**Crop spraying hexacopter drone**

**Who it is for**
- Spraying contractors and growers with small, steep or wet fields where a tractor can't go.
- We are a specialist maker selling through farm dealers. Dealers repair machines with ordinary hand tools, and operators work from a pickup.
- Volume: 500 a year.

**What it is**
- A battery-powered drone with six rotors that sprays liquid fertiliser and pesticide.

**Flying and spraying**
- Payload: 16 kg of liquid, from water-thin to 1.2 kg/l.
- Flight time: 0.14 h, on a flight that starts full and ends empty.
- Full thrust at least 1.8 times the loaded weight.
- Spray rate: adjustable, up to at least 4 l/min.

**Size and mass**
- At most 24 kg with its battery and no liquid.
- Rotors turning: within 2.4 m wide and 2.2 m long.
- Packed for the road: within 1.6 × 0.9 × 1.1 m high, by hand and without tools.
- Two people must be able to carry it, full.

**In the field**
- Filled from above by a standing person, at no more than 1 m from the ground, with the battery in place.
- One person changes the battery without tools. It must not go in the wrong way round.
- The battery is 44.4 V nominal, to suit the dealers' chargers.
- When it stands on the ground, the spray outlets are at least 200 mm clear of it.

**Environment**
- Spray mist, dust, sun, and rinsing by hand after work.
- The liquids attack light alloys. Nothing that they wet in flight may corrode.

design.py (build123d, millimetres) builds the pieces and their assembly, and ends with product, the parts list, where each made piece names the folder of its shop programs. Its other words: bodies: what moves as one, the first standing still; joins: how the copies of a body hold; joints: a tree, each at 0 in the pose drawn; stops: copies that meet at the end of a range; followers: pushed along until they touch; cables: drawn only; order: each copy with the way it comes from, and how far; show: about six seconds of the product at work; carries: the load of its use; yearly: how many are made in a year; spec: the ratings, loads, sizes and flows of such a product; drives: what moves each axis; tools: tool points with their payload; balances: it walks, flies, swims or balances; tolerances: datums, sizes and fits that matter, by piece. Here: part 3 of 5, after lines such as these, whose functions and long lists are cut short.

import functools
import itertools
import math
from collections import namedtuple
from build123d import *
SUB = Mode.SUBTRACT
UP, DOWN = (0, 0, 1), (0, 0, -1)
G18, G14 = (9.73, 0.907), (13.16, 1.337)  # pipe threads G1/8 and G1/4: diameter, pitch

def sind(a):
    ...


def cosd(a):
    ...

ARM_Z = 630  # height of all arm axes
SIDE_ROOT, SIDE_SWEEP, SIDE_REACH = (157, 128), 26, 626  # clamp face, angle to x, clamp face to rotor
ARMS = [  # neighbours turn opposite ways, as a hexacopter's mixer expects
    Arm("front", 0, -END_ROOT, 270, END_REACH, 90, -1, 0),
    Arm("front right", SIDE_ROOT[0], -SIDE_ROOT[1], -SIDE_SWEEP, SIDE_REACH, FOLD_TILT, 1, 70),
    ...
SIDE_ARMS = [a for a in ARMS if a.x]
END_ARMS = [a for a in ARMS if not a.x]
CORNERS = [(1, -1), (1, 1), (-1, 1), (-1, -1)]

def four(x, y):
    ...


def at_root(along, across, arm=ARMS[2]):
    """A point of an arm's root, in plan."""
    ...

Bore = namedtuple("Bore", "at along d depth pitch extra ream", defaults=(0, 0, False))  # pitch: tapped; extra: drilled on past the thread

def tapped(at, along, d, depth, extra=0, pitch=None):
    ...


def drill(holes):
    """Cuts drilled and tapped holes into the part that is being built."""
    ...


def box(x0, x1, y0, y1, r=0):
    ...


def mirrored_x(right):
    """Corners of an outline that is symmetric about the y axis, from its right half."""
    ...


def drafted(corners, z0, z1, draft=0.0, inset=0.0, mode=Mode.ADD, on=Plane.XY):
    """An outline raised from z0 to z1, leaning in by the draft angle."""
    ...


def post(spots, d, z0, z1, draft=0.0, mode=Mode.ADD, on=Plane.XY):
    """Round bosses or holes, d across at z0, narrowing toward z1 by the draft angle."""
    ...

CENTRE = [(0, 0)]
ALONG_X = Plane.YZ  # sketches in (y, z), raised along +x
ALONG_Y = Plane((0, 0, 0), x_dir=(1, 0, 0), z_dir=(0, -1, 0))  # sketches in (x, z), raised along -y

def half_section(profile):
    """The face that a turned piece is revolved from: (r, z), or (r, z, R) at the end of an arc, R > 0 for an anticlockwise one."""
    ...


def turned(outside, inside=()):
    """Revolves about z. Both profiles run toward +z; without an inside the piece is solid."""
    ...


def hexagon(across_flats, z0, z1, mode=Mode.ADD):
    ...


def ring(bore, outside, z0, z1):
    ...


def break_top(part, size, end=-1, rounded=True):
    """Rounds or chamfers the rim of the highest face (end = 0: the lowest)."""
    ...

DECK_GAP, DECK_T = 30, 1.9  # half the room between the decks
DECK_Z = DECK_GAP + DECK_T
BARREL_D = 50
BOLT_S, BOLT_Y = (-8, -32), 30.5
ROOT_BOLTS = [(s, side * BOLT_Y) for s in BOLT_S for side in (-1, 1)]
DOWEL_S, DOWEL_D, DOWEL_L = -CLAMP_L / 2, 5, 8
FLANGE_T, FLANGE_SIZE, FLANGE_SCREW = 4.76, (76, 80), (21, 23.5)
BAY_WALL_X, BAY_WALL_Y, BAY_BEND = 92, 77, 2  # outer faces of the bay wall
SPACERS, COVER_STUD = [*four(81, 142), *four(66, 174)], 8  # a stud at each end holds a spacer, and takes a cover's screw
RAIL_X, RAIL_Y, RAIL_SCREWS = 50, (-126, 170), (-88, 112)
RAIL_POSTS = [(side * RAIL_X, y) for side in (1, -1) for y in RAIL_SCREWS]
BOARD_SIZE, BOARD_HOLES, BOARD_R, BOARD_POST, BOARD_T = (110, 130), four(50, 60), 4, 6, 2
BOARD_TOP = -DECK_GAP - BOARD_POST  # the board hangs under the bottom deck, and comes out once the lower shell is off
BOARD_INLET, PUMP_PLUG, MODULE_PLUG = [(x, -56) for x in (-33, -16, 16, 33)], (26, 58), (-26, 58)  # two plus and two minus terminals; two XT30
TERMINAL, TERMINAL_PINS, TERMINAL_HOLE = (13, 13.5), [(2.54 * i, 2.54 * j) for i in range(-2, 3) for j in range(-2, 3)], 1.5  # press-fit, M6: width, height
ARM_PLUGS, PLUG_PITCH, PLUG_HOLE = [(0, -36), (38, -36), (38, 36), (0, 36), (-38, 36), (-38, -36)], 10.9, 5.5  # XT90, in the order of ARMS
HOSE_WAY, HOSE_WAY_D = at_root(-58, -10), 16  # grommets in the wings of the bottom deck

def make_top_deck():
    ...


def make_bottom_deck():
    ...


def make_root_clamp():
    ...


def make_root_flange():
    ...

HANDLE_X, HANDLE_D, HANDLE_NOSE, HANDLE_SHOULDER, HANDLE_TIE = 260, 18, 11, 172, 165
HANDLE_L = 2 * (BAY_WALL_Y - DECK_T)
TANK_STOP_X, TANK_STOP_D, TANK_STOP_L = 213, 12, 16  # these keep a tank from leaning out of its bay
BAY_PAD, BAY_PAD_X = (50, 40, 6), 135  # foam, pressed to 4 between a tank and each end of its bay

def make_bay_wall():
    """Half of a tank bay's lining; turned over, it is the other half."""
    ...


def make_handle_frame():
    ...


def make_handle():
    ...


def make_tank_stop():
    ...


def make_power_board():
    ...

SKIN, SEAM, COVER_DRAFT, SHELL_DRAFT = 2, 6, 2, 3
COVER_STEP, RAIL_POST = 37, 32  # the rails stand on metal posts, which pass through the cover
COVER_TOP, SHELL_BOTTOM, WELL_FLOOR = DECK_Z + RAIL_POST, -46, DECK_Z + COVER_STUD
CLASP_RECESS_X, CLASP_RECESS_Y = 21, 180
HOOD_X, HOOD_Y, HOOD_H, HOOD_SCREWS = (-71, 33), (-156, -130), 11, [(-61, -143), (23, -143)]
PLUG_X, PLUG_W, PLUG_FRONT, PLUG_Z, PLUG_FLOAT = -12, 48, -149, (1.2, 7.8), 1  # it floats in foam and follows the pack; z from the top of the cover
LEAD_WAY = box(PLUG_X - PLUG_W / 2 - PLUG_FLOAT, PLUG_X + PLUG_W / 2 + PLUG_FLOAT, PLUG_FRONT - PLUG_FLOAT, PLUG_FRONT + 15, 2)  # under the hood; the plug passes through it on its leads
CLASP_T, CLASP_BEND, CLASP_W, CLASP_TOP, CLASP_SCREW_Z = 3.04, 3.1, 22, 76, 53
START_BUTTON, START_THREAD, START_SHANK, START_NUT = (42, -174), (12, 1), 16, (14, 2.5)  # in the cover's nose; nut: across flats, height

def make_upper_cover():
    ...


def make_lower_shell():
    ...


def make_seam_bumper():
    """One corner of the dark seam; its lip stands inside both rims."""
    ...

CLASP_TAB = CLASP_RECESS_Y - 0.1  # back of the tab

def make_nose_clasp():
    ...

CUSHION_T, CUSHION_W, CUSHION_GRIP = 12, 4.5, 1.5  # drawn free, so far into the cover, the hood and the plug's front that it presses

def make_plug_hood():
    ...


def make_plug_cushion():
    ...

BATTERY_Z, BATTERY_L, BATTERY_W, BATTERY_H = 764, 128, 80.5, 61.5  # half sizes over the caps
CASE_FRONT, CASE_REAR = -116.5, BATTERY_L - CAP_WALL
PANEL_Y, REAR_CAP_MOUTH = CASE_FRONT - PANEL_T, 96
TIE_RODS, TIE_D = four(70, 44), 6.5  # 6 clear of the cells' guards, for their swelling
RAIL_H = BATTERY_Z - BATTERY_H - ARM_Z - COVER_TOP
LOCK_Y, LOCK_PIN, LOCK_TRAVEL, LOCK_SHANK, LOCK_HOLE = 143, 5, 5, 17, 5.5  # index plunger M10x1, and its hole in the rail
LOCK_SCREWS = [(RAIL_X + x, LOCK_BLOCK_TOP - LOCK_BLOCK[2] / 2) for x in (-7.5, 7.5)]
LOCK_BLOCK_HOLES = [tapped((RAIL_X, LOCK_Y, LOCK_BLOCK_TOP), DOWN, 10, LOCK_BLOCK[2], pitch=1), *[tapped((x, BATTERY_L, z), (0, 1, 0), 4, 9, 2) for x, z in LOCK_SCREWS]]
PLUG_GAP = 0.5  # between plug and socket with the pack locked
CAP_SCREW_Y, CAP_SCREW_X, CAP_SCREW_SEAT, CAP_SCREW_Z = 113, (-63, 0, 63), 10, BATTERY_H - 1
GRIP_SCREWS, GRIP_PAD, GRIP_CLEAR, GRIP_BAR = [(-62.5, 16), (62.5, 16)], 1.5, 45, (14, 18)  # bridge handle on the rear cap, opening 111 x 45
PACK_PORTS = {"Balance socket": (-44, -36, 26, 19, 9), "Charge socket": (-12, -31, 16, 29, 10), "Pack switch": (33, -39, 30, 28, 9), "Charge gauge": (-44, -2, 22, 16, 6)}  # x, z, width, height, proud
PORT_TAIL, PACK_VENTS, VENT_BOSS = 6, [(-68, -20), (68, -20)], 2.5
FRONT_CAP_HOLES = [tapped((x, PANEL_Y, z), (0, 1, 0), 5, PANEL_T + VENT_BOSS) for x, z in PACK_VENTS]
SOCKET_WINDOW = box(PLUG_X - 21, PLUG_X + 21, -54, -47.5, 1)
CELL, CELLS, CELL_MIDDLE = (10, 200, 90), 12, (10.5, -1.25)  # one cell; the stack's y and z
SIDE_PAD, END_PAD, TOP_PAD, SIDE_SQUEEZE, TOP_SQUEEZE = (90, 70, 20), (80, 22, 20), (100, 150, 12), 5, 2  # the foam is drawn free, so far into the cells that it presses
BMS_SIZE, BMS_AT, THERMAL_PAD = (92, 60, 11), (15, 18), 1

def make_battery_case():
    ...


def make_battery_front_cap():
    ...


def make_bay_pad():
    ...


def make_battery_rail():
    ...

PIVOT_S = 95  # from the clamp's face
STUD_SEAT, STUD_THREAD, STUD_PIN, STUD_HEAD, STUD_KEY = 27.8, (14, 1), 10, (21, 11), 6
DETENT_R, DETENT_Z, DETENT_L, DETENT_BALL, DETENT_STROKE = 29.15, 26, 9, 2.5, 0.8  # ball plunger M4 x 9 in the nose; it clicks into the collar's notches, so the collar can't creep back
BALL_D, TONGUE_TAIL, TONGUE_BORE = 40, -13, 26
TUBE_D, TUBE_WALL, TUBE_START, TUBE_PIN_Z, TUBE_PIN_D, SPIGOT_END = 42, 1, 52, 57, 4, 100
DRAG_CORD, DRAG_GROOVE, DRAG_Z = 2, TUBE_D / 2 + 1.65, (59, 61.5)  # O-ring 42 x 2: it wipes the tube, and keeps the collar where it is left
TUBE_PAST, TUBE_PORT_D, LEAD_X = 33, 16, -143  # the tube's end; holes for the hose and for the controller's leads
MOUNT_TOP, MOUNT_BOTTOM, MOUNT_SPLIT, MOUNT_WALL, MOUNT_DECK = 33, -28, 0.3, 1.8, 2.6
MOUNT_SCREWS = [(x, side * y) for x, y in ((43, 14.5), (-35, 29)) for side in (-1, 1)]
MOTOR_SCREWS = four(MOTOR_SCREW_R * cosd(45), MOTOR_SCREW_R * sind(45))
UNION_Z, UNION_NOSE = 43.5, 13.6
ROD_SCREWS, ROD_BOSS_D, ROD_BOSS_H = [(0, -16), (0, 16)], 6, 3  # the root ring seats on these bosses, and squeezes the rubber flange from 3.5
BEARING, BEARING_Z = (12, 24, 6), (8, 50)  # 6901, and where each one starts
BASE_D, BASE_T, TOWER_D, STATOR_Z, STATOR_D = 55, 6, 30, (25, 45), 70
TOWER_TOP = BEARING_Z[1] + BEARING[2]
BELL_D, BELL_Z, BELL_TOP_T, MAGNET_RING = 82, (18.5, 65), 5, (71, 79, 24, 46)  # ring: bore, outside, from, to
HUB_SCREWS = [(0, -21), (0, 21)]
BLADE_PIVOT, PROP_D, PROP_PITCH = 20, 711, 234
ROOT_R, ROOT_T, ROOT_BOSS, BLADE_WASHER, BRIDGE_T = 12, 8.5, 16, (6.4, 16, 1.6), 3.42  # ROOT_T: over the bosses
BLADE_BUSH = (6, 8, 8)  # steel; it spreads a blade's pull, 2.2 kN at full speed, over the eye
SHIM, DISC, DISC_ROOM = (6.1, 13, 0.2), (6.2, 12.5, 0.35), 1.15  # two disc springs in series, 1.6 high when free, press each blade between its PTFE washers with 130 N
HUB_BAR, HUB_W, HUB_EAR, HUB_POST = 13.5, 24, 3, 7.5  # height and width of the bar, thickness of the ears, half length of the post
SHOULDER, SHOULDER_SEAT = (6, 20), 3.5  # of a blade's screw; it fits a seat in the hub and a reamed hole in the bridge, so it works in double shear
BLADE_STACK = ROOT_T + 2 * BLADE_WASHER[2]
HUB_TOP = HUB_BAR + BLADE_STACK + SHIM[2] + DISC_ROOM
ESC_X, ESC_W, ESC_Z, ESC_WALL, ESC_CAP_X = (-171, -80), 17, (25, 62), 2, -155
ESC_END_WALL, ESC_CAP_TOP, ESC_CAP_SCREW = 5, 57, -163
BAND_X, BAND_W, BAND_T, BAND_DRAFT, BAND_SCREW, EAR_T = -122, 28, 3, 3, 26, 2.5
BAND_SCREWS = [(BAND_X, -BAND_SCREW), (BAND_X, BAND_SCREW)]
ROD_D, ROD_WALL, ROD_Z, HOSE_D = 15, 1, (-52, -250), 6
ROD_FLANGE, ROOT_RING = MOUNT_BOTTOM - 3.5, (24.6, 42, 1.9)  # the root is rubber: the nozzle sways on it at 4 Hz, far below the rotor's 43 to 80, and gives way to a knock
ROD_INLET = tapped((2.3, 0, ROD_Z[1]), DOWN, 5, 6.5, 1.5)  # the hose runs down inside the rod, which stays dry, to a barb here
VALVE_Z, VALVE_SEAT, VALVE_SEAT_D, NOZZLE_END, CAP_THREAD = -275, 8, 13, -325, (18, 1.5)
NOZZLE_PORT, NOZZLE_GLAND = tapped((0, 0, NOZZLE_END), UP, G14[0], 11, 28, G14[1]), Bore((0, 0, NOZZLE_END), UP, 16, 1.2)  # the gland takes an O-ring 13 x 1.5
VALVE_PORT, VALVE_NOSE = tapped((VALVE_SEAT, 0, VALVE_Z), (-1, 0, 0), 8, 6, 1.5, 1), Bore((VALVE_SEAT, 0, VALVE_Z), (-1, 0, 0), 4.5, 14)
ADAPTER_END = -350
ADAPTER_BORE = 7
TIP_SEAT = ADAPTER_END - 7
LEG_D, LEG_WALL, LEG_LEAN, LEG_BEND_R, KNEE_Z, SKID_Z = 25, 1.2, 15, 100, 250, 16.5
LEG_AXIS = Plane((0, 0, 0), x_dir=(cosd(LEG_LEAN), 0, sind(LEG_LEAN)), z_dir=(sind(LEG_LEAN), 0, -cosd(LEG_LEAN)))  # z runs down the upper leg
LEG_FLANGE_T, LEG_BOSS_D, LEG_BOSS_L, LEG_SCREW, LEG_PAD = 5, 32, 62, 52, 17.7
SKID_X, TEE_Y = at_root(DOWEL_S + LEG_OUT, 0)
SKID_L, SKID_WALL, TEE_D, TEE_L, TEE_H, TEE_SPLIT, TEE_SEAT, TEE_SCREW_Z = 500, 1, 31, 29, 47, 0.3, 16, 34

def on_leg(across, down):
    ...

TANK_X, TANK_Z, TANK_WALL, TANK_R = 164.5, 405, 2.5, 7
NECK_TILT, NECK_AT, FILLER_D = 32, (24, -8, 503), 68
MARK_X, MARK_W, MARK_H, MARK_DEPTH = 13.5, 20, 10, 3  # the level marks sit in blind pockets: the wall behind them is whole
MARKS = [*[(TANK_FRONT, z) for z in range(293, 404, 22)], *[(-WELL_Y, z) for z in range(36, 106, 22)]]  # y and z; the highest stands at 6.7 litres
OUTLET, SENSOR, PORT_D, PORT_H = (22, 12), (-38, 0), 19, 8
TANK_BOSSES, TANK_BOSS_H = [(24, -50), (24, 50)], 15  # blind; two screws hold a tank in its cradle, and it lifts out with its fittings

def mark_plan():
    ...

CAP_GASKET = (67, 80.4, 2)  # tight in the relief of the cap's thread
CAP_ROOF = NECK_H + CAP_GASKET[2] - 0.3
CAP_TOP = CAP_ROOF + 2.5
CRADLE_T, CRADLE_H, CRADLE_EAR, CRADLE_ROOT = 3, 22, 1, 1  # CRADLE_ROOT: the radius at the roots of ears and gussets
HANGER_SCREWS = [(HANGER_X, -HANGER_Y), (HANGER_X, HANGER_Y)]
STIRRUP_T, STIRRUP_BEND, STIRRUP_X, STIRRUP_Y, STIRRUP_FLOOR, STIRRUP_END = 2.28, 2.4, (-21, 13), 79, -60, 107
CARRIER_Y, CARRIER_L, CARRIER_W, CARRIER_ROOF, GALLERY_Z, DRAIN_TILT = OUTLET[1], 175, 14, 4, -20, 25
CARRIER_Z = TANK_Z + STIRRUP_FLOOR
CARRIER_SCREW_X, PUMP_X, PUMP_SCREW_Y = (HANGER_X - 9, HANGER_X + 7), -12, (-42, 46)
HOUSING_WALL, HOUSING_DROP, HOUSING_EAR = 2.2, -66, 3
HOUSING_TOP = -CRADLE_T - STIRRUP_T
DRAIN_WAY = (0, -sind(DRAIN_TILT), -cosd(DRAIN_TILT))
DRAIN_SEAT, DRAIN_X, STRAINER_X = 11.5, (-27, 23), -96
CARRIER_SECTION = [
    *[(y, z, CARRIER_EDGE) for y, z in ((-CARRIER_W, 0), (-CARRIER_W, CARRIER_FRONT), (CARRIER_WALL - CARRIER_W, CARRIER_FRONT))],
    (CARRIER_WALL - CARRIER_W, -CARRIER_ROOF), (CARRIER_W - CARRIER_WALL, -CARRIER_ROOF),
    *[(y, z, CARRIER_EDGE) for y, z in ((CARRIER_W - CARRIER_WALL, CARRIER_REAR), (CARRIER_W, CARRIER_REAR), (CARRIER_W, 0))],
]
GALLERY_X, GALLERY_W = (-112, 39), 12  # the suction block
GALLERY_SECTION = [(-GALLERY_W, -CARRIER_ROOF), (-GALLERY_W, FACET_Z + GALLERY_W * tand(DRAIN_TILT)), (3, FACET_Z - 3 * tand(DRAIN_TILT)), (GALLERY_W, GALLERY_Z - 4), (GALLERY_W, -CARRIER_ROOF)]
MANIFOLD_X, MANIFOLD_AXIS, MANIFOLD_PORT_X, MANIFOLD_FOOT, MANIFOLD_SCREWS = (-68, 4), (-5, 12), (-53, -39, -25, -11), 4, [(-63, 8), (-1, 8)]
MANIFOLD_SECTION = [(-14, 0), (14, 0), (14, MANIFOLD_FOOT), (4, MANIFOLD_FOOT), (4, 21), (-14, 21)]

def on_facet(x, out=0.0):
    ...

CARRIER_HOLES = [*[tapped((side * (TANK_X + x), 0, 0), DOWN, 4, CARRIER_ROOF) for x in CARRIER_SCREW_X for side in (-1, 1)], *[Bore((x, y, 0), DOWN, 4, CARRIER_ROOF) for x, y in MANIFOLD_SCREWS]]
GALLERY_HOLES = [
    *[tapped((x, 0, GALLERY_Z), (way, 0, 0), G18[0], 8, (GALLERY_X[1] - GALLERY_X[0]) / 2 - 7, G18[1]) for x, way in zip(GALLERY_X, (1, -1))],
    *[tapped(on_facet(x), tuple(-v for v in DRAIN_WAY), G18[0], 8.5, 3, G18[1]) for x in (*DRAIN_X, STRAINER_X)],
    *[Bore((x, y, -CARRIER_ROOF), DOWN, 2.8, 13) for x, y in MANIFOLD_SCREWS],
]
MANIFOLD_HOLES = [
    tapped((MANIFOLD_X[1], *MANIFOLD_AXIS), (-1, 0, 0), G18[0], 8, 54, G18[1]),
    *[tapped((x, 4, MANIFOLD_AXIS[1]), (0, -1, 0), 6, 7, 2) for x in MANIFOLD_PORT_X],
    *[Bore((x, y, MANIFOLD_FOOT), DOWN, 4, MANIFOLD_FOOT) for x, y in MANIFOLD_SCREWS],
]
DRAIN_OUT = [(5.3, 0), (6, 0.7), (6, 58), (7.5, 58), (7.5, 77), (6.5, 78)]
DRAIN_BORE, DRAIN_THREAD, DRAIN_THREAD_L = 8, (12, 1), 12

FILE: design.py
def drilled_bar(section, ends, holes):
    with BuildPart() as bar:
        drafted(section, *ends, on=ALONG_X)
        drill(holes)
    return bar.part


def make_cross_carrier():
    return drilled_bar(CARRIER_SECTION, (-CARRIER_L, CARRIER_L), CARRIER_HOLES)


def make_suction_block():
    return drilled_bar(GALLERY_SECTION, GALLERY_X, GALLERY_HOLES)


def make_manifold():
    return drilled_bar(MANIFOLD_SECTION, MANIFOLD_X, MANIFOLD_HOLES)


def make_drain_tube():
    with BuildPart() as tube:
        turned(DRAIN_OUT, [(DRAIN_BORE / 2, 0), (DRAIN_BORE / 2, DRAIN_OUT[-1][1])])
    return tube.part


# ------------------------------------------------------------------ aerial mounts on the arm sockets
MAST_S, MAST_CLAMP_T, MAST_CLAMP_D, MAST_SEAT, MAST_D, MAST_L = 68, 9.53, 60, 41, 12, 96
MAST_PINCH, MAST_THREAD = -34.5, (6, 1)
MAST_CLAMP_HOLES = [tapped((0, MAST_SEAT, MAST_CLAMP_T / 2), (0, -1, 0), 6, 10, 3), Bore((-8, MAST_PINCH, MAST_CLAMP_T / 2), (1, 0, 0), 4.5, 8), tapped((8, MAST_PINCH, MAST_CLAMP_T / 2), (-1, 0, 0), 4, 8)]
MAST_OUT = [(2.4, -8), (3, -7.4), (3, -1.6), (2.3, -1.6), (2.3, 0), (MAST_D / 2, 0), (MAST_D / 2, MAST_L)]
MAST_HOLE = tapped((0, 0, MAST_L), DOWN, 6, 10, 3)


def mast_clamp_blank():
    with BuildPart() as clamp:
        post(CENTRE, MAST_CLAMP_D, 0, MAST_CLAMP_T)
        drafted([(-15, 24), (15, 24), (9, MAST_SEAT, 2), (-9, MAST_SEAT, 2)], 0, MAST_CLAMP_T)
        drafted(box(-8, 8, MAST_PINCH - 5.5, -24, 1), 0, MAST_CLAMP_T)
        post(CENTRE, BARREL_D + 0.1, 0, MAST_CLAMP_T, mode=SUB)
        drafted(box(-1, 1, -50, -20), 0, MAST_CLAMP_T, mode=SUB)
    return clamp.part


def make_mast_clamp():
    with BuildPart() as clamp:
        add(mast_clamp_blank())
        drill(MAST_CLAMP_HOLES)
    return clamp.part


def make_mast():
    with BuildPart() as mast:
        turned(MAST_OUT)
        drill([MAST_HOLE])
    return mast.part


# ------------------------------------------------------------------ standard parts and bought units
def screw(d, length, head):
    """Origin under the head, shank toward -z; head: the profile of the head, from the shank outward."""
    with BuildPart() as part:
        turned([(0.38 * d, -length), (d / 2, 0.12 * d - length), *head])
        top = head[-1][1]
        hexagon(round(0.62 * d * 2) / 2, top - 0.38 * d, top, SUB)
    return part.part


def cap_screw(d, length):  # ISO 4762
    r = {3: 2.75, 4: 3.5, 5: 4.25}[d]
    return screw(d, length, [(d / 2, 0), (r, 0), (r, 0.9 * d), (r - 0.1 * d, d)])


def button_screw(d, length):  # ISO 7380
    return screw(d, length, [(d / 2, 0), (0.95 * d, 0), (0.95 * d, 0.08 * d), (0.4 * d, 0.55 * d, d)])


def sunk_screw(d, length):  # ISO 10642
    return screw(d, length, [(d / 2, -0.62 * d), (1.12 * d, 0)])


def tapping_screw(length):  # 3.5, pan head
    with BuildPart() as part:
        turned([(0.35, -length), (1.75, 2.8 - length), (1.75, 0), (3.3, 0), (3.3, 1.7), (2.25, 2.9)])
    return part.part


def lock_nut(d):  # ISO 10511
    flats, high, top = {4: (7, 3.2, 5), 5: (8, 4.7, 6.2)}[d]
    with BuildPart() as nut:
        hexagon(flats, 0, high)
        post(CENTRE, flats - 0.5, high, top)
        post(CENTRE, d, 0, top, mode=SUB)
    return nut.part


def shoulder_screw():  # ISO 7379, M5; origin at the shoulder's end
    r, long = SHOULDER[0] / 2 - 0.01, SHOULDER[1]
    return screw(5, 9.5, [(2.5, 0), (r, 0), (r, long), (5, long), (5, long + 4), (4.5, long + 4.5)])


def standoff(length):  # hexagon, M4 in both ends
    with BuildPart() as part:
        hexagon(7, 0, length)
        drill(standoff_holes(length))
    return part.part


def standoff_holes(length):
    return [tapped((0, 0, 0), UP, 4, 11), tapped((0, 0, length), DOWN, 4, 11)]


COVER_STUD_HOLE = tapped((0, 0, COVER_STUD), DOWN, 4, 5.5)


def make_cover_stud():  # hexagon, M4 male and female
    with BuildPart() as stud:
        hexagon(7, 0, COVER_STUD)
        post(CENTRE, 4, 0, -8)
        drill([COVER_STUD_HOLE])
    return stud.part


def solid_of(outside, inside=()):
    with BuildPart() as part:
        turned(outside, inside)
    return part.part


def pin(d, length):
    return solid_of([(0.4 * d, 0), (d / 2, 0.1 * d), (d / 2, length - 0.1 * d), (0.4 * d, length)])


def make_disc_spring():  # DIN 2093, drawn as fitted, at half its travel
    (bore, outside, t), high = DISC, DISC_ROOM / 2
    with BuildPart() as disc:
        revolve(half_section([(outside / 2, 0), (outside / 2, t), (bore / 2, high), (bore / 2, high - t)]), Axis.Z)
    return disc.part


def bearing_ring(outer):
    (bore, outside, wide), play = BEARING, 0.05 * outer
    race = [(7.9 + play, 0), (7.9 + play, wide / 3 + play), (7.2 + play, wide / 3 + play), (7.2 + play, 2 * wide / 3 - play), (7.9 + play, 2 * wide / 3 - play), (7.9 + play, wide)]
    return solid_of([(outside / 2, 0), (outside / 2, wide)], race) if outer else solid_of(race, [(bore / 2, 0), (bore / 2, wide)])


def o_ring(bore, cord):
    with BuildPart() as part:
        Torus((bore + cord) / 2, cord / 2)
    return part.part


GROMMET_FLANGE, GROMMET_BORE, GROMMET_PANEL = (19.5, 2), 12, 2


def make_hose_grommet():
    d, t = GROMMET_FLANGE
    with BuildPart() as grommet:
        with Locations((0, 0, t / 2), (0, 0, -GROMMET_PANEL - t / 2)):
            Cylinder(d / 2, t)
        fillet(grommet.edges(), 0.4 * t)
        post(CENTRE, HOSE_WAY_D, -GROMMET_PANEL, 0)
        post(CENTRE, GROMMET_BORE, -GROMMET_PANEL - t, t, mode=SUB)
        fillet(grommet.edges().filter_by(GeomType.CIRCLE).filter_by(lambda e: abs(e.radius - GROMMET_BORE / 2) < 0.01), 0.2 * t)
    return grommet.part


def make_hose_bush():
    return solid_of([(7.5, -1.5), (7.5, 0), (5.9, 0), (5.9, 9.5), (5.3, 10.5)], [(3.5, -1.5), (3.5, 7), (4.6, 10.5)])


def make_stator():
    low, high = STATOR_Z
    with BuildPart() as stator:
        with BuildSketch(Plane.XY.offset(low)):
            Circle(STATOR_D / 2)
            with PolarLocations(STATOR_D / 2, 36):
                Rectangle(5, 1.6, mode=SUB)
            Circle(23.5, mode=SUB)
            Circle(17)
            with PolarLocations(20, 6):  # air passes between the hub's spokes
                Rectangle(8, 3)
            Circle(TOWER_D / 2, mode=SUB)
        extrude(amount=high - low)
        turned([(31, low - 5), (32.4, low - 3), (32.4, high + 3), (31, high + 5)], [(26, low - 5), (24.5, low - 3), (24.5, high + 3), (26, high + 5)])  # windings
        drafted(box(-26.5, -17.5, -5, 5, 2), low - 5, low)  # the sleeved ends of the three phases
    return stator.part


def make_magnet_ring():
    bore, outside, z0, z1 = MAGNET_RING
    with BuildPart() as magnets:
        with BuildSketch(Plane.XY.offset(z0)):
            Circle(outside / 2)
            Circle(bore / 2, mode=SUB)
            with PolarLocations(bore / 2, 40):
                Rectangle(4, 1, mode=SUB)
        extrude(amount=z1 - z0)
    return magnets.part


MODULE = (-153, -101, 12, 36)  # x from and to, half width, underside; bullet sockets below for the loom, and in its end for the phases


def make_controller_module():
    x0, x1, w, low = MODULE
    roof = ESC_Z[1] - ESC_WALL
    with BuildPart() as module:
        drafted(mirrored_x([(w, low), (w, roof - 2), (w - 2, roof)]), x0, x1, on=ALONG_X)
    return module.part


def make_anti_drip_valve():  # drawn open, without the diaphragm between its side port and its nose
    nose = VALVE_NOSE.d / 2
    with BuildPart() as valve:
        turned([(nose - 0.3, -9.8), (nose, -9.5), (nose, -5), (3.5, -5), (4, -4.5), (4, 0), (6, 0), (6, 5.5), (12, 5.5), (13, 7), (13, 14), (8, 20, 7), (4.5, 20), (4, 21.5)])
        post(CENTRE, 2.8, -9.8, -4, mode=SUB)
        post([(0, -6.25)], 2.4, -3, 3, mode=SUB, on=ALONG_X)
    return valve.part


def make_spray_tip():
    return solid_of([(2.5, -389), (6, -381, 12), (6, TIP_SEAT), (7.5, TIP_SEAT), (7.5, TIP_SEAT + 4.5)], [(0.6, -389), (0.6, -386), (3, -383), (3, TIP_SEAT + 4.5)])


def make_tip_gasket():
    return ring(ADAPTER_BORE, 16.2, TIP_SEAT + 4.5, ADAPTER_END + 0.4)


def push_in(thread_d, thread_l, body_d, tube_d, high):
    """A straight push-in fitting: seat on z = 0, thread toward -z."""
    return solid_of([(thread_d / 2, -thread_l), (thread_d / 2, 0), (body_d / 2, 0), (body_d / 2, high - 2.5), (tube_d / 2 + 1.5, high - 2.5), (tube_d / 2 + 1.5, high)], [(tube_d / 4, -thread_l), (tube_d / 4, 2), (tube_d / 2, 2), (tube_d / 2, high)])


def make_hose_fitting():
    return push_in(6, 5, 11.8, HOSE_D, 19)


TAIL_D, TAIL_END = 8, 23  # for hose 10 x 8, with a clip
OUTLET_TAIL, PROBE_END, BARB_END = -22, -8, 13


def hose_tail(thread_d, flats, tail_d, bore, end):
    """A straight barbed fitting: seat on z = 0, thread toward -z."""
    r, collar = tail_d / 2, flats / 3
    with BuildPart() as tail:
        turned([(thread_d / 2, -5.5), (thread_d / 2, 0), (r, 0), (r, end - 4), (r + 0.3, end - 4), (r - 0.3, end)])
        hexagon(flats, 0, collar)
        post(CENTRE, bore, -5.5, end, mode=SUB)
    return tail.part


def make_tank_outlet():
    return solid_of([(TAIL_D / 2, OUTLET_TAIL), (TAIL_D / 2, -7), (8.5, -7), (8.5, -2), (11, -2), (11, 0), (G14[0] / 2, 0), (G14[0] / 2, 9)], [(3, OUTLET_TAIL), (3, 9)])


def make_level_sensor():
    return solid_of([(7, PROBE_END), (7, -2), (11, -2), (11, 0), (G14[0] / 2, 0), (G14[0] / 2, 9), (4, 9), (4, 255)])


def make_level_mark():
    """On the tank's face, toward +z; drawn free, a little larger than its pocket."""
    with BuildPart() as mark:
        drafted(mark_plan(), 0.8 - MARK_DEPTH, 1, inset=-0.25)
        break_top(mark, 0.8)
    return mark.part


def make_vent_valve():  # from the underside of the cap's roof; it lets air in and no liquid out
    roof = CAP_TOP - CAP_ROOF
    return solid_of([(1, -8), (1.9, -2), (2.6, 0), (2.05, 0), (2.05, roof), (4.5, roof), (4.5, roof + 0.6), (3.5, roof + 1.2)], [(0.4, -8), (1.1, -2), (1.1, roof + 1.2)])


def make_filler_strainer():
    return solid_of([(12, -30), (30, 2), (33, 2), (33, 3.5)], [(0, -30), (0, -29.4), (11.6, -29.4), (29.4, 2), (29.4, 3.5)])


def make_suction_strainer():
    with BuildPart() as strainer:
        turned([(G18[0] / 2, -6), (G18[0] / 2, 0), (11, 0), (11, 14), (13, 15), (13, 36), (7, 43, 7)])
        post([(0, 8)], TAIL_D, 0, 26, on=ALONG_X)
        post([(0, 8)], 6, 0, 26, mode=SUB, on=ALONG_X)
        post(CENTRE, 6, -6, 30, mode=SUB)
    return strainer.part


FLOW_METER_L = 62


def make_flow_meter():
    return solid_of([(G18[0] / 2, -6), (G18[0] / 2, 0), (11.8, 0), (11.8, 9), (9.5, 9), (9.5, 44), (7.5, 44), (7.5, FLOW_METER_L)], [(3, -6), (3, 46), (5, 46), (5, FLOW_METER_L)])


PUMP_AXIS_Z, PUMP_PORTS, PUMP_PORT_Z, PUMP_PORT_X = 26, (22, 38), 14, -38
PUMP_HOLES = [tapped((0, y, 0), UP, 4, 8) for y in PUMP_SCREW_Y]


def make_pump():
    with BuildPart() as pump:
        post([(0, PUMP_AXIS_Z)], 44, -14, 62, on=ALONG_Y)
        drafted(box(-23, 23, 4, 48, 7), -52, -14, on=ALONG_Y)
        for y in PUMP_SCREW_Y:
            drafted(box(-7, 7, y - 6, y + 6, 2), 0, 9)
        post([(y, PUMP_PORT_Z) for y in PUMP_PORTS], TAIL_D, PUMP_PORT_X, -20, on=ALONG_X)
        drill(PUMP_HOLES)
    return pump.part


def unit(length, width, high, r=3):
    with BuildPart() as part:
        drafted(box(-length / 2, length / 2, -width / 2, width / 2, r), 0, high)
        break_top(part, min(1.2, high / 4), rounded=False)
    return part.part


AVIONICS = {"Flight controller": (0, 0, 66, 48, 18), "Power module": (-68, 0, 40, 34, 14), "Radio": (68, 0, 44, 44, 16), "CAN hub": (0, 116, 44, 36, 12)}  # x, y, sizes
XT90, XT30 = (21.5, 10.5, 13, 17), (10.2, 5.2, 8, 8)  # length, width, height of the socket and of its plug over that
LUG_T, LUG_REACH, LUG_H = 1.5, 11, 22


def xt_outline(size):
    """Square at one end and rounded at the other, which keys it."""
    x, y = size[0] / 2, size[1] / 2
    return [(-x, -y, 0.6 * y), (x, -y, 0.5), (x, y, 0.5), (-x, y, 0.6 * y)]


def xt_socket(size):
    with BuildPart() as socket:
        drafted(xt_outline(size), 0, size[2])
        drafted(xt_outline(size), size[2] / 3, size[2], inset=1, mode=SUB)
    return socket.part


def xt_plug(size):
    with BuildPart() as plug:
        drafted(xt_outline(size), size[2], size[2] + size[3])
        drafted(xt_outline(size), size[2] / 3 + 0.3, size[2], inset=0.98)
    return plug.part


TERMINAL_PIN = 1.1  # square; only its corners bite into the plating of its hole
TERMINAL_THREAD = tapped((0, 0, TERMINAL[1]), DOWN, 6, 10)


def make_inlet_terminal():
    half = TERMINAL[0] / 2
    with BuildPart() as terminal:
        drafted(box(-half, half, -half, half), 0, TERMINAL[1])
        with BuildSketch():
            with Locations(*TERMINAL_PINS):
                Rectangle(TERMINAL_PIN, TERMINAL_PIN)
        extrude(amount=-BOARD_T - 1)
        drill([TERMINAL_THREAD])
    return terminal.part


def make_cable_lug():
    with BuildPart() as lug:
        drafted(box(-6, 6, -LUG_REACH - 1, 6.5, 4), 0, LUG_T)
        post([(0, -LUG_REACH)], 9, 0, LUG_H)
        post(CENTRE, 6.4, 0, LUG_T, mode=SUB)
    return lug.part


BLADES_Z, BLADE_SIZE, POLE_PITCH = 4.5, (18, 17, 2), 22  # of the battery plug: their middle over the cover; width, length, thickness
POLES = (PLUG_X - POLE_PITCH / 2, PLUG_X + POLE_PITCH / 2)


PLUG_TAIL = 2.5  # it carries the leads through the cover


def make_battery_plug():  # z from the top of the cover
    (w, long, t), face = BLADE_SIZE, BATTERY_L + PLUG_GAP
    with BuildPart() as plug:
        drafted(box(PLUG_X - PLUG_W / 2, PLUG_X + PLUG_W / 2, PLUG_FRONT, -face, 1), *PLUG_Z)
        drafted(LEAD_WAY, -PLUG_TAIL, PLUG_Z[0], inset=PLUG_FLOAT)
        for x in POLES:
            section = box(x - w / 2, x + w / 2, BLADES_Z - t / 2, BLADES_Z + t / 2)
            drafted(section, face, face - long + 2, on=ALONG_Y)
            drafted(section, face - long + 2, face - long, 18, on=ALONG_Y)
    return plug.part


def make_battery_socket():
    (w, long, t), half = BLADE_SIZE, PLUG_W / 2 - 0.05
    low = ARM_Z + COVER_TOP - BATTERY_Z
    with BuildPart() as socket:
        drafted(box(PLUG_X - half, PLUG_X + half, -BATTERY_L, long + 4 - BATTERY_L), low + PLUG_Z[0], -BATTERY_H - 0.1)
        drafted(box(PLUG_X - half, PLUG_X + half, -BATTERY_L, PANEL_Y), -BATTERY_H - 0.1, 5 - BATTERY_H)
        drafted(box(PLUG_X - half, PLUG_X + half, PANEL_Y - 4, PANEL_Y), 5 - BATTERY_H, -46.5)
        drafted(SOCKET_WINDOW, -PANEL_Y, -CASE_FRONT, inset=0.05, on=ALONG_Y)
        for x in POLES:  # slots with flared mouths
            section = box(x - w / 2, x + w / 2, low + BLADES_Z - t / 2, low + BLADES_Z + t / 2)
            drafted(section, BATTERY_L, BATTERY_L - long - 1, inset=-0.05, mode=SUB, on=ALONG_Y)
            drafted(section, BATTERY_L, BATTERY_L - 2, 30, -1.2, SUB, ALONG_Y)
    return socket.part

PACK_HANDLE_HOLES = [tapped((x, BATTERY_L, z), (0, 1, 0), 5, 12) for x, z in GRIP_SCREWS]


def make_pack_handle():
    (x, z), (deep, high) = GRIP_SCREWS[1], GRIP_BAR
    inner, outer, bar = x - deep / 2, x + deep / 2, BATTERY_L + GRIP_CLEAR
    with BuildPart() as handle:
        drafted(mirrored_x([(inner, bar, 8), (inner, BATTERY_L), (outer, BATTERY_L), (outer, bar + deep, 8 + deep)]), z - high / 2, z + high / 2)
        fillet([e for e in handle.edges().filter_by(Plane.XY) if (e @ 0.5).Y > BATTERY_L + 1], 3)
        drill(PACK_HANDLE_HOLES)
    return handle.part


def make_pack_vent():
    with BuildPart() as vent:
        hexagon(8, 0, 3)
        post(CENTRE, 5, 0, -4)
    return vent.part


def make_start_button():
    return solid_of([(5.5, -START_SHANK), (6, 0.5 - START_SHANK), (6, 0), (7.5, 0), (7.5, 1.5), (4.5, 1.5), (4.5, 2.5)])


def make_start_nut():
    with BuildPart() as nut:
        hexagon(START_NUT[0], 0, START_NUT[1])
        post(CENTRE, START_THREAD[0], 0, START_NUT[1], mode=SUB)
    return nut.part


def make_detent_body():
    return solid_of([(1.7, -DETENT_L), (2, 0.3 - DETENT_L), (2, -0.3), (1.7, 0)], [(0, -DETENT_L), (0, -5.5), (DETENT_BALL / 2 + 0.03, -5.5), (DETENT_BALL / 2 + 0.03, 0)])


def make_detent_ball():
    with BuildPart() as ball:
        with Locations((0, 0, DETENT_STROKE - DETENT_BALL / 2)):
            Sphere(DETENT_BALL / 2)
    return ball.part


def pack_port(name):
    x, z, w, h, proud = PACK_PORTS[name]
    face = box(x - w / 2, x + w / 2, z - h / 2, z + h / 2, 1.5)
    with BuildPart() as port:
        drafted(face, -PANEL_Y, proud - PANEL_Y, on=ALONG_Y)
        drafted(box(x - w / 2 + 2, x + w / 2 - 2, z - h / 2 + 2, z + h / 2 - 2, 1), -PANEL_Y, -CASE_FRONT - PORT_TAIL, inset=0.05, on=ALONG_Y)
        for dz in (-h / 5, h / 5):
            drafted(box(x - w / 2 + 3, x + w / 2 - 3, z + dz - 1.5, z + dz + 1.5), proud - PANEL_Y - 3, proud - PANEL_Y, mode=SUB, on=ALONG_Y)
    return port.part


def make_plunger_body():
    with BuildPart() as body:
        turned([(4.4, -LOCK_SHANK), (5, 0.6 - LOCK_SHANK), (5, 0)])
        hexagon(13, 0, 6)
        post(CENTRE, LOCK_PIN + 0.06, -LOCK_SHANK, 6, mode=SUB)
    return body.part


def make_plunger_pin():
    r, tip = LOCK_PIN / 2, -LOCK_SHANK - LOCK_TRAVEL
    return solid_of([(r - 0.4, tip), (r, tip + 0.4), (r, 6.3), (6.5, 6.3), (9.9, 17.3, -14), (9.8, 21.5, 3.9), (0.5, 26.3, 14)])


def make_rod_antenna():
    return solid_of([(3, -8), (3, 0), (10, 0), (12.5, 3), (12.5, 20), (11, 20), (11, 23), (13, 23), (13, 31), (7, 34), (7, 76), (5.5, 78)])


def make_gnss_antenna():
    return solid_of([(3, -8), (3, 0), (9, 0), (9, 4), (23.5, 6), (23.5, 10), (22.5, 10), (22.5, 58), (21, 58), (21, 60), (22, 60), (22, 67), (20.5, 68.5), (1.8, 68.5), (1.5, 67.5)])


def make_cell():
    with BuildPart() as cell:
        drafted(box(-CELL[0] / 2, CELL[0] / 2, -CELL[2] / 2, CELL[2] / 2, 2), -CELL[1] / 2, CELL[1] / 2, on=ALONG_Y)
    return cell.part


# ------------------------------------------------------------------ where everything stands
def seat(at, way=UP, x=None):
    """A place whose z points along way."""
    return Plane(at, z_dir=way, x_dir=x).location if x else Plane(at, z_dir=way).location


def root(arm):
    return Pos(arm.x, arm.y, ARM_Z) * Rot(0, 0, arm.heading)


def hinge(arm):
    return root(arm) * seat((PIVOT_S, 0, 0), (1, 0, 0), (0, cosd(arm.fold), -sind(arm.fold)))


def rotor(arm):
    return root(arm) * Pos(arm.reach, 0, 0)


def motor(arm):
    return rotor(arm) * Pos(0, 0, MOUNT_TOP)


def bell(arm):
    return motor(arm) * Rot(0, 0, arm.blades - arm.heading)


def hub(arm):
    return bell(arm) * Pos(0, 0, BELL_Z[1])


def hip(arm):
    return root(arm) * Pos(DOWEL_S, 0, -DECK_Z)


def neck(side):
    return seat((side * (TANK_X + NECK_AT[0]), NECK_AT[1], TANK_Z + NECK_AT[2]), (side * sind(NECK_TILT), 0, cosd(NECK_TILT)), (0, 1, 0))


def on_each(frame, places=(Pos(),), arms=ARMS):
    return [frame(arm) * place for arm in arms for place in places]


def spots(points, z, way=UP):
    return [seat((x, y, z), way) for x, y in points]


def in_tanks(points, z, way=UP):
    return [seat((side * (TANK_X + x), y, TANK_Z + z), way) for side in (1, -1) for x, y in points]


def is_hanger(arm, s, y):
    """The outer bolt beside a tank ends in a hanger, not in a nut."""
    return s == BOLT_S[0] and abs(at_root(s, y, arm)[1]) < SIDE_ROOT[1]


SIDES = (1, -1)
BODY, PACK, CARRIER = Pos(0, 0, ARM_Z), Pos(0, 0, BATTERY_Z), Pos(0, CARRIER_Y, CARRIER_Z)
TURNS = [Rot(0, 0, 0), Rot(0, 0, 180)]
BAYS = [turn * Pos(TANK_X, 0, TANK_Z) for turn in TURNS]
FLIP = Rot(180, 0, 0)
BLADE_SIDES = [turn * Pos(BLADE_PIVOT, 0, HUB_BAR) for turn in TURNS]
BLADE_LIFT = Pos(0, 0, BLADE_WASHER[2] + ROOT_T / 2)
MAST_ARMS, GNSS_ARMS = [ARMS[1], ARMS[4]], [ARMS[5]]
MAST_CLAMP = seat((MAST_S - MAST_CLAMP_T / 2, 0, 0), (1, 0, 0), (0, 1, 0))
TEES = [Pos(x, y, SKID_Z) for x, y in four(SKID_X, TEE_Y)]
CELL_Y, CELL_Z = CELL_MIDDLE
STACK_X = CELLS * CELL[0] / 2
DETENT, BOARD = seat((-DETENT_R, 0, DETENT_Z), (-1, 0, 0)), BODY * Pos(0, 0, BOARD_TOP)
PLACES = {
    "Bottom deck": [BODY * Pos(0, 0, -DECK_Z)],
    "Top deck": [BODY * Pos(0, 0, DECK_GAP)],
    "Deck spacer": spots(SPACERS, ARM_Z - DECK_GAP),
    "Cover stud": [*spots(SPACERS, ARM_Z + DECK_Z), *spots(SPACERS, ARM_Z - DECK_Z, DOWN)],
    "Root clamp": on_each(root, [FLIP, Pos()]),
    "Root dowel": on_each(root, [Pos(DOWEL_S, 0, -DECK_GAP)]),
    "Side root bolt": on_each(root, spots(ROOT_BOLTS, DECK_Z), SIDE_ARMS),
    "End root bolt": on_each(root, spots(ROOT_BOLTS, DECK_Z), END_ARMS),
    "Root nut": [root(a) * seat((s, y, -DECK_Z - LEG_FLANGE_T * bool(a.x)), DOWN) for a in ARMS for s, y in ROOT_BOLTS if not (a.x and is_hanger(a, s, y))],
    "Root flange": on_each(root, [ALONG_X.location], SIDE_ARMS),
    "Flange screw": on_each(root, [seat((FLANGE_T, s * FLANGE_SCREW[0], s * FLANGE_SCREW[1]), (1, 0, 0)) for s in SIDES], SIDE_ARMS),
    "Bay wall": [BODY * turn * flip for turn in TURNS for flip in (Pos(), FLIP)],
    "Handle frame": [BODY * turn * seat((0, s * BAY_WALL_Y, 0), (0, s, 0), (1, 0, 0)) for turn in TURNS for s in SIDES],
    "Handle frame screw": [BODY * turn * seat((HANDLE_TIE, s * HANDLE_L / 2, 0), (0, -s, 0)) for turn in TURNS for s in SIDES],
    "Handle": [BODY * turn * seat((HANDLE_X, -HANDLE_L / 2, 0), (0, 1, 0)) for turn in TURNS],
    "Handle screw": [BODY * turn * seat((HANDLE_X, s * (BAY_WALL_Y + FLANGE_T), 0), (0, s, 0)) for turn in TURNS for s in SIDES],
    "Tank stop": [BODY * turn * seat((TANK_STOP_X, s * HANDLE_L / 2, 0), (0, -s, 0)) for turn in TURNS for s in SIDES],
    "Tank stop screw": [BODY * turn * seat((TANK_STOP_X, s * BAY_WALL_Y, 0), (0, s, 0)) for turn in TURNS for s in SIDES],
    "Bay pad": [BODY * turn * seat((BAY_PAD_X, s * HANDLE_L / 2, 0), (0, -s, 0), (1, 0, 0)) for turn in TURNS for s in SIDES],
    "Hose grommet": spots(four(*HOSE_WAY), ARM_Z - DECK_GAP),
    "Board standoff": spots(BOARD_HOLES, ARM_Z - DECK_GAP, DOWN),
    "Power board": [BODY * Pos(0, 0, BOARD_TOP - BOARD_T)],
    "Board screw": spots(BOARD_HOLES, ARM_Z + BOARD_TOP - BOARD_T, DOWN),
    "Inlet terminal": [BOARD * Pos(spot) for spot in BOARD_INLET],
    "Cable lug": [BOARD * Pos(*spot, TERMINAL[1]) for spot in BOARD_INLET],
    "Terminal screw": [BOARD * Pos(*spot, TERMINAL[1] + LUG_T) for spot in BOARD_INLET],
    **{name: [BOARD * Pos(spot) * TURNS[spot[1] > 0] for spot in ARM_PLUGS] for name in ("Arm outlet", "Arm plug")},
    **{name: [BOARD * Pos(spot) for spot in (PUMP_PLUG, MODULE_PLUG)] for name in ("Fused outlet", "Small plug")},
    **{name: [BODY * Pos(x, y, DECK_Z)] for name, (x, y, *_) in AVIONICS.items()},
    "Rail post": spots(RAIL_POSTS, ARM_Z + DECK_Z),
    "Rail post screw": spots(RAIL_POSTS, ARM_Z + DECK_GAP, DOWN),
    "Upper cover": [BODY],
    "Lower shell": [BODY],
    "Cover screw": [*spots(SPACERS, ARM_Z + WELL_FLOOR + SKIN), *spots(SPACERS, ARM_Z - WELL_FLOOR - SKIN, DOWN)],
    "Seam bumper": [BODY * turn * flip for turn in TURNS for flip in (Pos(), FLIP)],
    "Nose clasp": [BODY * TURNS[1]],
    "Clasp screw": [BODY * seat((0, -CLASP_TAB - CLASP_T, CLASP_SCREW_Z), (0, -1, 0))],
    "Clasp nut": [BODY * seat((0, SKIN + 0.75 - CLASP_RECESS_Y, CLASP_SCREW_Z), (0, 1, 0))],
    "Start button": spots([START_BUTTON], ARM_Z + COVER_TOP),
    "Start button nut": spots([START_BUTTON], ARM_Z + COVER_TOP - SKIN, DOWN),
    "Battery plug": [BODY * Pos(0, 0, COVER_TOP)],
    "Plug cushion": [BODY * Pos(0, 0, COVER_TOP - CUSHION_GRIP)],
    "Plug hood": [BODY * Pos(0, 0, COVER_TOP)],
    "Hood screw": spots(HOOD_SCREWS, ARM_Z + COVER_TOP + 2.5),
    "Battery rail": [BODY * Pos(s * RAIL_X, 0, COVER_TOP) for s in SIDES],
    "Rail screw": spots(RAIL_POSTS, ARM_Z + COVER_TOP + RAIL_H - 0.12),
    # battery
    "Battery case": [PACK],
    "Battery front cap": [PACK],
    "Battery rear cap": [PACK],
    "Tie rod": [PACK * seat((x, CASE_FRONT, z), (0, 1, 0)) for x, z in TIE_RODS],
    "Tie rod screw": [PACK * seat((x, y, z), (0, way, 0)) for y, way in ((PANEL_Y, -1), (BATTERY_L, 1)) for x, z in TIE_RODS],
    "Rear cap screw": [PACK * Pos(x, CAP_SCREW_Y, CAP_SCREW_Z) for x in CAP_SCREW_X],
    "Pack handle": [PACK],
    "Pack handle screw": [PACK * seat((x, CASE_REAR - GRIP_PAD, z), (0, -1, 0)) for x, z in GRIP_SCREWS],
    "Pack vent": [PACK * seat(h.at, (0, -1, 0)) for h in FRONT_CAP_HOLES],
    "Cell": [PACK * Pos(CELL[0] * (k + 0.5) - STACK_X, CELL_Y, CELL_Z) for k in range(CELLS)],
    "Cell guard": [PACK * seat((s * STACK_X, CELL_Y, CELL_Z), (s, 0, 0), (0, 1, 0)) for s in SIDES],
    "Side pad": [*[PACK * seat((s * (STACK_X - SIDE_SQUEEZE), CELL_Y + y, CELL_Z), (s, 0, 0), (0, 1, 0)) for s in SIDES for y in (-50, 50)], PACK * seat((0, CELL_Y + CELL[1] / 2 - SIDE_SQUEEZE, CELL_Z), (0, 1, 0), (1, 0, 0))],
    "End pad": [PACK * seat((BMS_AT[0], CELL_Y - CELL[1] / 2 + SIDE_SQUEEZE, 6), (0, -1, 0), (1, 0, 0))],
    "Top pad": [PACK * seat((0, CELL_Y, CELL_Z + s * (CELL[2] / 2 - TOP_SQUEEZE)), (0, 0, s), (1, 0, 0)) for s in SIDES],
    "Thermal pad": [PACK * seat((BMS_AT[0], CASE_FRONT, BMS_AT[1]), (0, 1, 0), (1, 0, 0))],
    "Battery management board": [PACK * seat((BMS_AT[0], CASE_FRONT + THERMAL_PAD, BMS_AT[1]), (0, 1, 0), (1, 0, 0))],
    "Battery socket": [PACK],
    **{name: [PACK] for name in PACK_PORTS},
    "Lock block": [PACK],
    "Lock block screw": [PACK * seat((x, CASE_REAR, z), (0, -1, 0)) for x, z in LOCK_SCREWS],
    "Lock plunger body": [PACK * Pos(LOCK_BLOCK_HOLES[0].at)],
    "Lock plunger pin": [PACK * Pos(LOCK_BLOCK_HOLES[0].at)],
    # hinges and arms
    "Arm socket": on_each(hinge),
    "Detent body": on_each(hinge, [DETENT]),
    "Detent ball": on_each(hinge, [DETENT]),
    "Arm tongue": on_each(hinge),
    "Pivot bush": on_each(hinge, [seat((0, s * TONGUE_BORE / 2, 0), (0, s, 0)) for s in SIDES]),
    "Pivot stud": on_each(hinge, [seat((0, s * STUD_SEAT, 0), (0, s, 0)) for s in SIDES]),
    "Lock collar": on_each(hinge),
    "Wiper ring": on_each(hinge),
    "Collar O-ring": on_each(hinge, [Pos(0, 0, sum(DRAG_Z) / 2)]),
    "Side arm tube": on_each(root, [Pos(PIVOT_S + TUBE_START, 0, 0)], SIDE_ARMS),
    "End arm tube": on_each(root, [Pos(PIVOT_S + TUBE_START, 0, 0)], END_ARMS),
    "Tube pin": on_each(root, [Pos(PIVOT_S + TUBE_PIN_Z, 0, -TUBE_D / 2)]),
    "Tube plug": on_each(rotor, [seat((TUBE_PAST, 0, 0), (-1, 0, 0))]),
    "Upper mount": on_each(rotor),
    "Lower mount": on_each(rotor),
    "Mount screw": on_each(rotor, spots(MOUNT_SCREWS, MOUNT_TOP)),
    "Controller saddle": on_each(rotor),
    "Controller shell": on_each(rotor),
    "Motor controller": on_each(rotor),
    "Controller end cap": on_each(rotor),
    "End cap screw": on_each(rotor, [Pos(ESC_CAP_SCREW, 0, ESC_Z[1])]),
    "Controller band": on_each(rotor),
    "Band screw": on_each(rotor, spots(BAND_SCREWS, ESC_Z[0] + EAR_T)),
    "Lead union": on_each(rotor, [seat((ESC_X[1] - 0.25, 0, UNION_Z), (1, 0, 0), (0, 1, 0))]),
    # motors and propellers
    "Motor base": on_each(motor),
    "Motor screw, thread lock": on_each(motor, spots(MOTOR_SCREWS, -MOUNT_DECK, DOWN)),
    "Stator": on_each(motor),
    "Bearing outer ring": on_each(motor, [Pos(0, 0, z) for z in BEARING_Z]),
    "Bearing inner ring": on_each(motor, [Pos(0, 0, z) for z in BEARING_Z]),
    "Wave spring": on_each(motor, [Pos(0, 0, TOWER_TOP)]),
    "Motor shaft": on_each(bell),
    "Motor bell": on_each(bell),
    "Magnet ring": on_each(bell),
    "Shaft washer": on_each(motor, [Pos(0, 0, BEARING_Z[0] - 1)]),
    "Shaft screw, thread lock": on_each(motor, [seat((0, 0, BEARING_Z[0] - 1), DOWN)]),
    "Propeller hub": on_each(hub),
    "Hub screw, thread lock": on_each(hub, spots(HUB_SCREWS, HUB_EAR)),
    "Blade washer": on_each(hub, [side * Pos(0, 0, z) for z in (0, BLADE_WASHER[2] + ROOT_T) for side in BLADE_SIDES]),
    "Blade CCW": on_each(hub, [side * BLADE_LIFT for side in BLADE_SIDES], [a for a in ARMS if a.spin > 0]),
    "Blade CW": on_each(hub, [side * BLADE_LIFT for side in BLADE_SIDES], [a for a in ARMS if a.spin < 0]),
    "Blade bush": on_each(hub, [side * BLADE_LIFT * Pos(0, 0, -BLADE_BUSH[2] / 2) for side in BLADE_SIDES]),
    "Blade shim": on_each(hub, [side * Pos(0, 0, BLADE_STACK) for side in BLADE_SIDES]),
    "Blade spring": on_each(hub, [side * Pos(0, 0, BLADE_STACK + SHIM[2]) * turn for turn in (Pos(), Pos(0, 0, DISC_ROOM) * FLIP) for side in BLADE_SIDES]),
    "Propeller bridge": on_each(hub, [Pos(0, 0, HUB_TOP)]),
    "Blade screw": on_each(hub, [side * Pos(0, 0, -SHOULDER_SEAT) for side in BLADE_SIDES]),
    "Bridge screw, thread lock": on_each(hub, [Pos(0, 0, HUB_TOP + BRIDGE_T)]),
    # nozzles
    **{name: on_each(rotor, arms=SIDE_ARMS) for name in ("Rod root", "Drop rod", "Nozzle body", "Nozzle adapter", "Tip gasket", "Spray tip", "Nozzle cap")},
    "Hose bush": on_each(rotor, [Pos(0, 0, MOUNT_BOTTOM)], SIDE_ARMS),
    "Rod fitting": on_each(rotor, [Pos(ROD_INLET.at)], SIDE_ARMS),
    "Adapter O-ring": on_each(rotor, [Pos(0, 0, NOZZLE_END + NOZZLE_GLAND.depth / 2)], SIDE_ARMS),
    "Root ring": on_each(rotor, [Pos(0, 0, MOUNT_BOTTOM - ROD_BOSS_H - ROOT_RING[2])], SIDE_ARMS),
    "Rod screw": on_each(rotor, spots(ROD_SCREWS, MOUNT_BOTTOM - ROD_BOSS_H - ROOT_RING[2], DOWN), SIDE_ARMS),
    "Anti-drip valve": on_each(rotor, [seat(VALVE_PORT.at, (1, 0, 0), UP)], SIDE_ARMS),
    # undercarriage
    "Leg socket": on_each(hip, arms=SIDE_ARMS),
    "Leg": on_each(hip, arms=SIDE_ARMS),
    "Leg fairing": on_each(hip, [LEG_AXIS.location], SIDE_ARMS),
    "Leg screw": on_each(hip, [seat(on_leg(LEG_BOSS_D / 2 + 0.18, LEG_SCREW), (0, 1, 0))], SIDE_ARMS),
    "Skid": [Pos(s * SKID_X, 0, SKID_Z) for s in SIDES],
    "Tee half": [tee * turn for tee in TEES for turn in TURNS],
    "Tee screw": [tee * seat((sx * TEE_SEAT, 0, z), (sx, 0, 0)) for tee, (sx, _) in zip(TEES, CORNERS) for z in (0, TEE_SCREW_Z)],
    "Tee nut": [tee * seat((-sx * TEE_SEAT, 0, z), (-sx, 0, 0)) for tee, (sx, _) in zip(TEES, CORNERS) for z in (0, TEE_SCREW_Z)],
    "Foot": [seat((sx * SKID_X, sy * SKID_L / 2, SKID_Z), (0, sy, 0)) for sx, sy in CORNERS],
    # tanks and plumbing
    "Right tank": [Pos(TANK_X, 0, TANK_Z)],
    "Left tank": [Pos(-TANK_X, 0, TANK_Z)],
    **{name: [neck(s) for s in SIDES] for name in ("Filler neck", "Filler strainer", "Tank cap")},
    "Cap gasket": [neck(s) * Pos(0, 0, CAP_ROOF - CAP_GASKET[2]) for s in SIDES],
    "Vent disc": [neck(s) * Pos(0, 0, CAP_TOP) for s in SIDES],
    "Vent valve": [neck(s) * Pos(0, 0, CAP_ROOF) for s in SIDES],
    "Level mark": [seat((s * (TANK_X + MARK_X), y, TANK_Z + z), (0, -1, 0), (1, 0, 0)) for s in SIDES for y, z in MARKS],
    "Tank port": in_tanks((OUTLET, SENSOR), 0),
    "Tank outlet": in_tanks([OUTLET], -PORT_H),
    "Level sensor": in_tanks([SENSOR], -PORT_H),
    "Tank boss": in_tanks(TANK_BOSSES, 0),
    "Tank screw": in_tanks(TANK_BOSSES, -CRADLE_T, DOWN),
    "Hanger": [bay * place for bay in BAYS for place in spots(HANGER_SCREWS, CRADLE_EAR)],
    "Cradle": BAYS,
    "Stirrup": BAYS,
    "Pump housing": BAYS[:1],
    "Housing screw": [BAYS[0] * place for place in spots(HANGER_SCREWS, HOUSING_TOP - HOUSING_EAR, DOWN)],
    "Stirrup screw": [BAYS[1] * place for place in spots(HANGER_SCREWS, HOUSING_TOP, DOWN)],
    "Pump": [BAYS[0] * Pos(PUMP_X, 0, STIRRUP_FLOOR + STIRRUP_T)],
    "Pump screw, thread lock": [BAYS[0] * seat((PUMP_X, y, STIRRUP_FLOOR), DOWN) for y in PUMP_SCREW_Y],
    "Cross carrier": [CARRIER],
    "Carrier screw, thread lock": [CARRIER * Pos(s * (TANK_X + x), 0, STIRRUP_T) for s in SIDES for x in CARRIER_SCREW_X],
    "Suction block": [CARRIER],
    "Suction tail": [CARRIER * seat((x, 0, GALLERY_Z), (s, 0, 0)) for s, x in zip(SIDES, GALLERY_X[::-1])],
    "Suction strainer": [CARRIER * seat(on_facet(STRAINER_X), DRAIN_WAY, (0, cosd(DRAIN_TILT), -sind(DRAIN_TILT)))],
    "Drain valve": [CARRIER * seat(on_facet(x), DRAIN_WAY) for x in DRAIN_X],
    "Drain tube": [CARRIER * seat(on_facet(x, 2), DRAIN_WAY) for x in DRAIN_X],
    "Manifold": [CARRIER],
    "Manifold screw": [CARRIER * Pos(x, y, MANIFOLD_FOOT) for x, y in MANIFOLD_SCREWS],
    "Flow meter": [CARRIER * seat((MANIFOLD_X[1], *MANIFOLD_AXIS), (1, 0, 0))],
    "Hose fitting": [CARRIER * seat((x, 4, MANIFOLD_AXIS[1]), (0, 1, 0)) for x in MANIFOLD_PORT_X],
    # aerials
    "Mast clamp": on_each(root, [MAST_CLAMP], MAST_ARMS),
    "GNSS clamp": on_each(root, [MAST_CLAMP], GNSS_ARMS),
    "Pinch screw": on_each(root, [seat((MAST_S, -8, MAST_PINCH), (0, -1, 0))], MAST_ARMS + GNSS_ARMS),
    "Mast": on_each(root, [Pos(MAST_S, 0, MAST_SEAT)], MAST_ARMS),
    "Rod antenna": on_each(root, [Pos(MAST_S, 0, MAST_SEAT + MAST_L)], MAST_ARMS),
    "GNSS antenna": on_each(root, [Pos(MAST_S, 0, MAST_SEAT)], GNSS_ARMS),
}


def copies(name, piece):
    """The piece at each of its places; the copies share one solid."""
    return [Part(piece.wrapped.Moved(place.wrapped)) for place in PLACES[name]]


if __name__ == "__main__":
    assembly = Compound(children=[
        *copies("Bottom deck", make_bottom_deck()),  # Bottom deck
        *copies("Top deck", make_top_deck()),  # Top deck
        *copies("Deck spacer", standoff(2 * DECK_GAP)),  # Deck spacer
        *copies("Cover stud", make_cover_stud()),  # Cover stud
        *copies("Root clamp", make_root_clamp()),  # Root clamp
        *copies("Root dowel", pin(DOWEL_D, DOWEL_L)),  # Root dowel
        *copies("Side root bolt", cap_screw(5, 80)),  # Side root bolt
        *copies("End root bolt", cap_screw(5, 75)),  # End root bolt
        *copies("Root nut", lock_nut(5)),  # Root nut
        *copies("Root flange", make_root_flange()),  # Root flange
        *copies("Flange screw", button_screw(4, 12)),  # Flange screw
        *copies("Bay wall", make_bay_wall()),  # Bay wall
        *copies("Handle frame", make_handle_frame()),  # Handle frame
        *copies("Handle frame screw", button_screw(4, 6)),  # Handle frame screw
        *copies("Handle", make_handle()),  # Handle
        *copies("Handle screw", button_screw(5, 20)),  # Handle screw
        *copies("Tank stop", make_tank_stop()),  # Tank stop
        *copies("Tank stop screw", button_screw(4, 8)),  # Tank stop screw
        *copies("Bay pad", make_bay_pad()),  # Bay pad
        *copies("Hose grommet", make_hose_grommet()),  # Hose grommet
        *copies("Board standoff", ring(3, 4.2, 0, BOARD_POST)),  # Board standoff
        *copies("Power board", make_power_board()),  # Power board
        *copies("Board screw", button_screw(3, 6)),  # Board screw
        *copies("Inlet terminal", make_inlet_terminal()),  # Inlet terminal
        *copies("Cable lug", make_cable_lug()),  # Cable lug
        *copies("Terminal screw", button_screw(6, 10)),  # Terminal screw
        *copies("Arm outlet", xt_socket(XT90)),  # Arm outlet
        *copies("Arm plug", xt_plug(XT90)),  # Arm plug
        *copies("Fused outlet", xt_socket(XT30)),  # Fused outlet
        *copies("Small plug", xt_plug(XT30)),  # Small plug
        *copies("Flight controller", unit(*AVIONICS["Flight controller"][2:])),  # Flight controller
        *copies("Power module", unit(*AVIONICS["Power module"][2:])),  # Power module
        *copies("Radio", unit(*AVIONICS["Radio"][2:])),  # Radio
        *copies("CAN hub", unit(*AVIONICS["CAN hub"][2:])),  # CAN hub
        *copies("Rail post", standoff(RAIL_POST)),  # Rail post
        *copies("Rail post screw", button_screw(4, 12)),  # Rail post screw
        *copies("Upper cover", make_upper_cover()),  # Upper cover
        *copies("Lower shell", make_lower_shell()),  # Lower shell
        *copies("Cover screw", button_screw(4, 6)),  # Cover screw
        *copies("Seam bumper", make_seam_bumper()),  # Seam bumper
        *copies("Nose clasp", make_nose_clasp()),  # Nose clasp
        *copies("Clasp screw", button_screw(4, 12)),  # Clasp screw
        *copies("Clasp nut", lock_nut(4)),  # Clasp nut
        *copies("Start button", make_start_button()),  # Start button
        *copies("Start button nut", make_start_nut()),  # Start button nut
        *copies("Battery plug", make_battery_plug()),  # Battery plug
        *copies("Plug cushion", make_plug_cushion()),  # Plug cushion
        *copies("Plug hood", make_plug_hood()),  # Plug hood
        *copies("Hood screw", tapping_screw(9.5)),  # Hood screw
        *copies("Battery rail", make_battery_rail()),  # Battery rail
        *copies("Rail screw", sunk_screw(4, 16)),  # Rail screw
        *copies("Battery case", make_battery_case()),  # Battery case
        *copies("Battery front cap", make_battery_front_cap()),  # Battery front cap
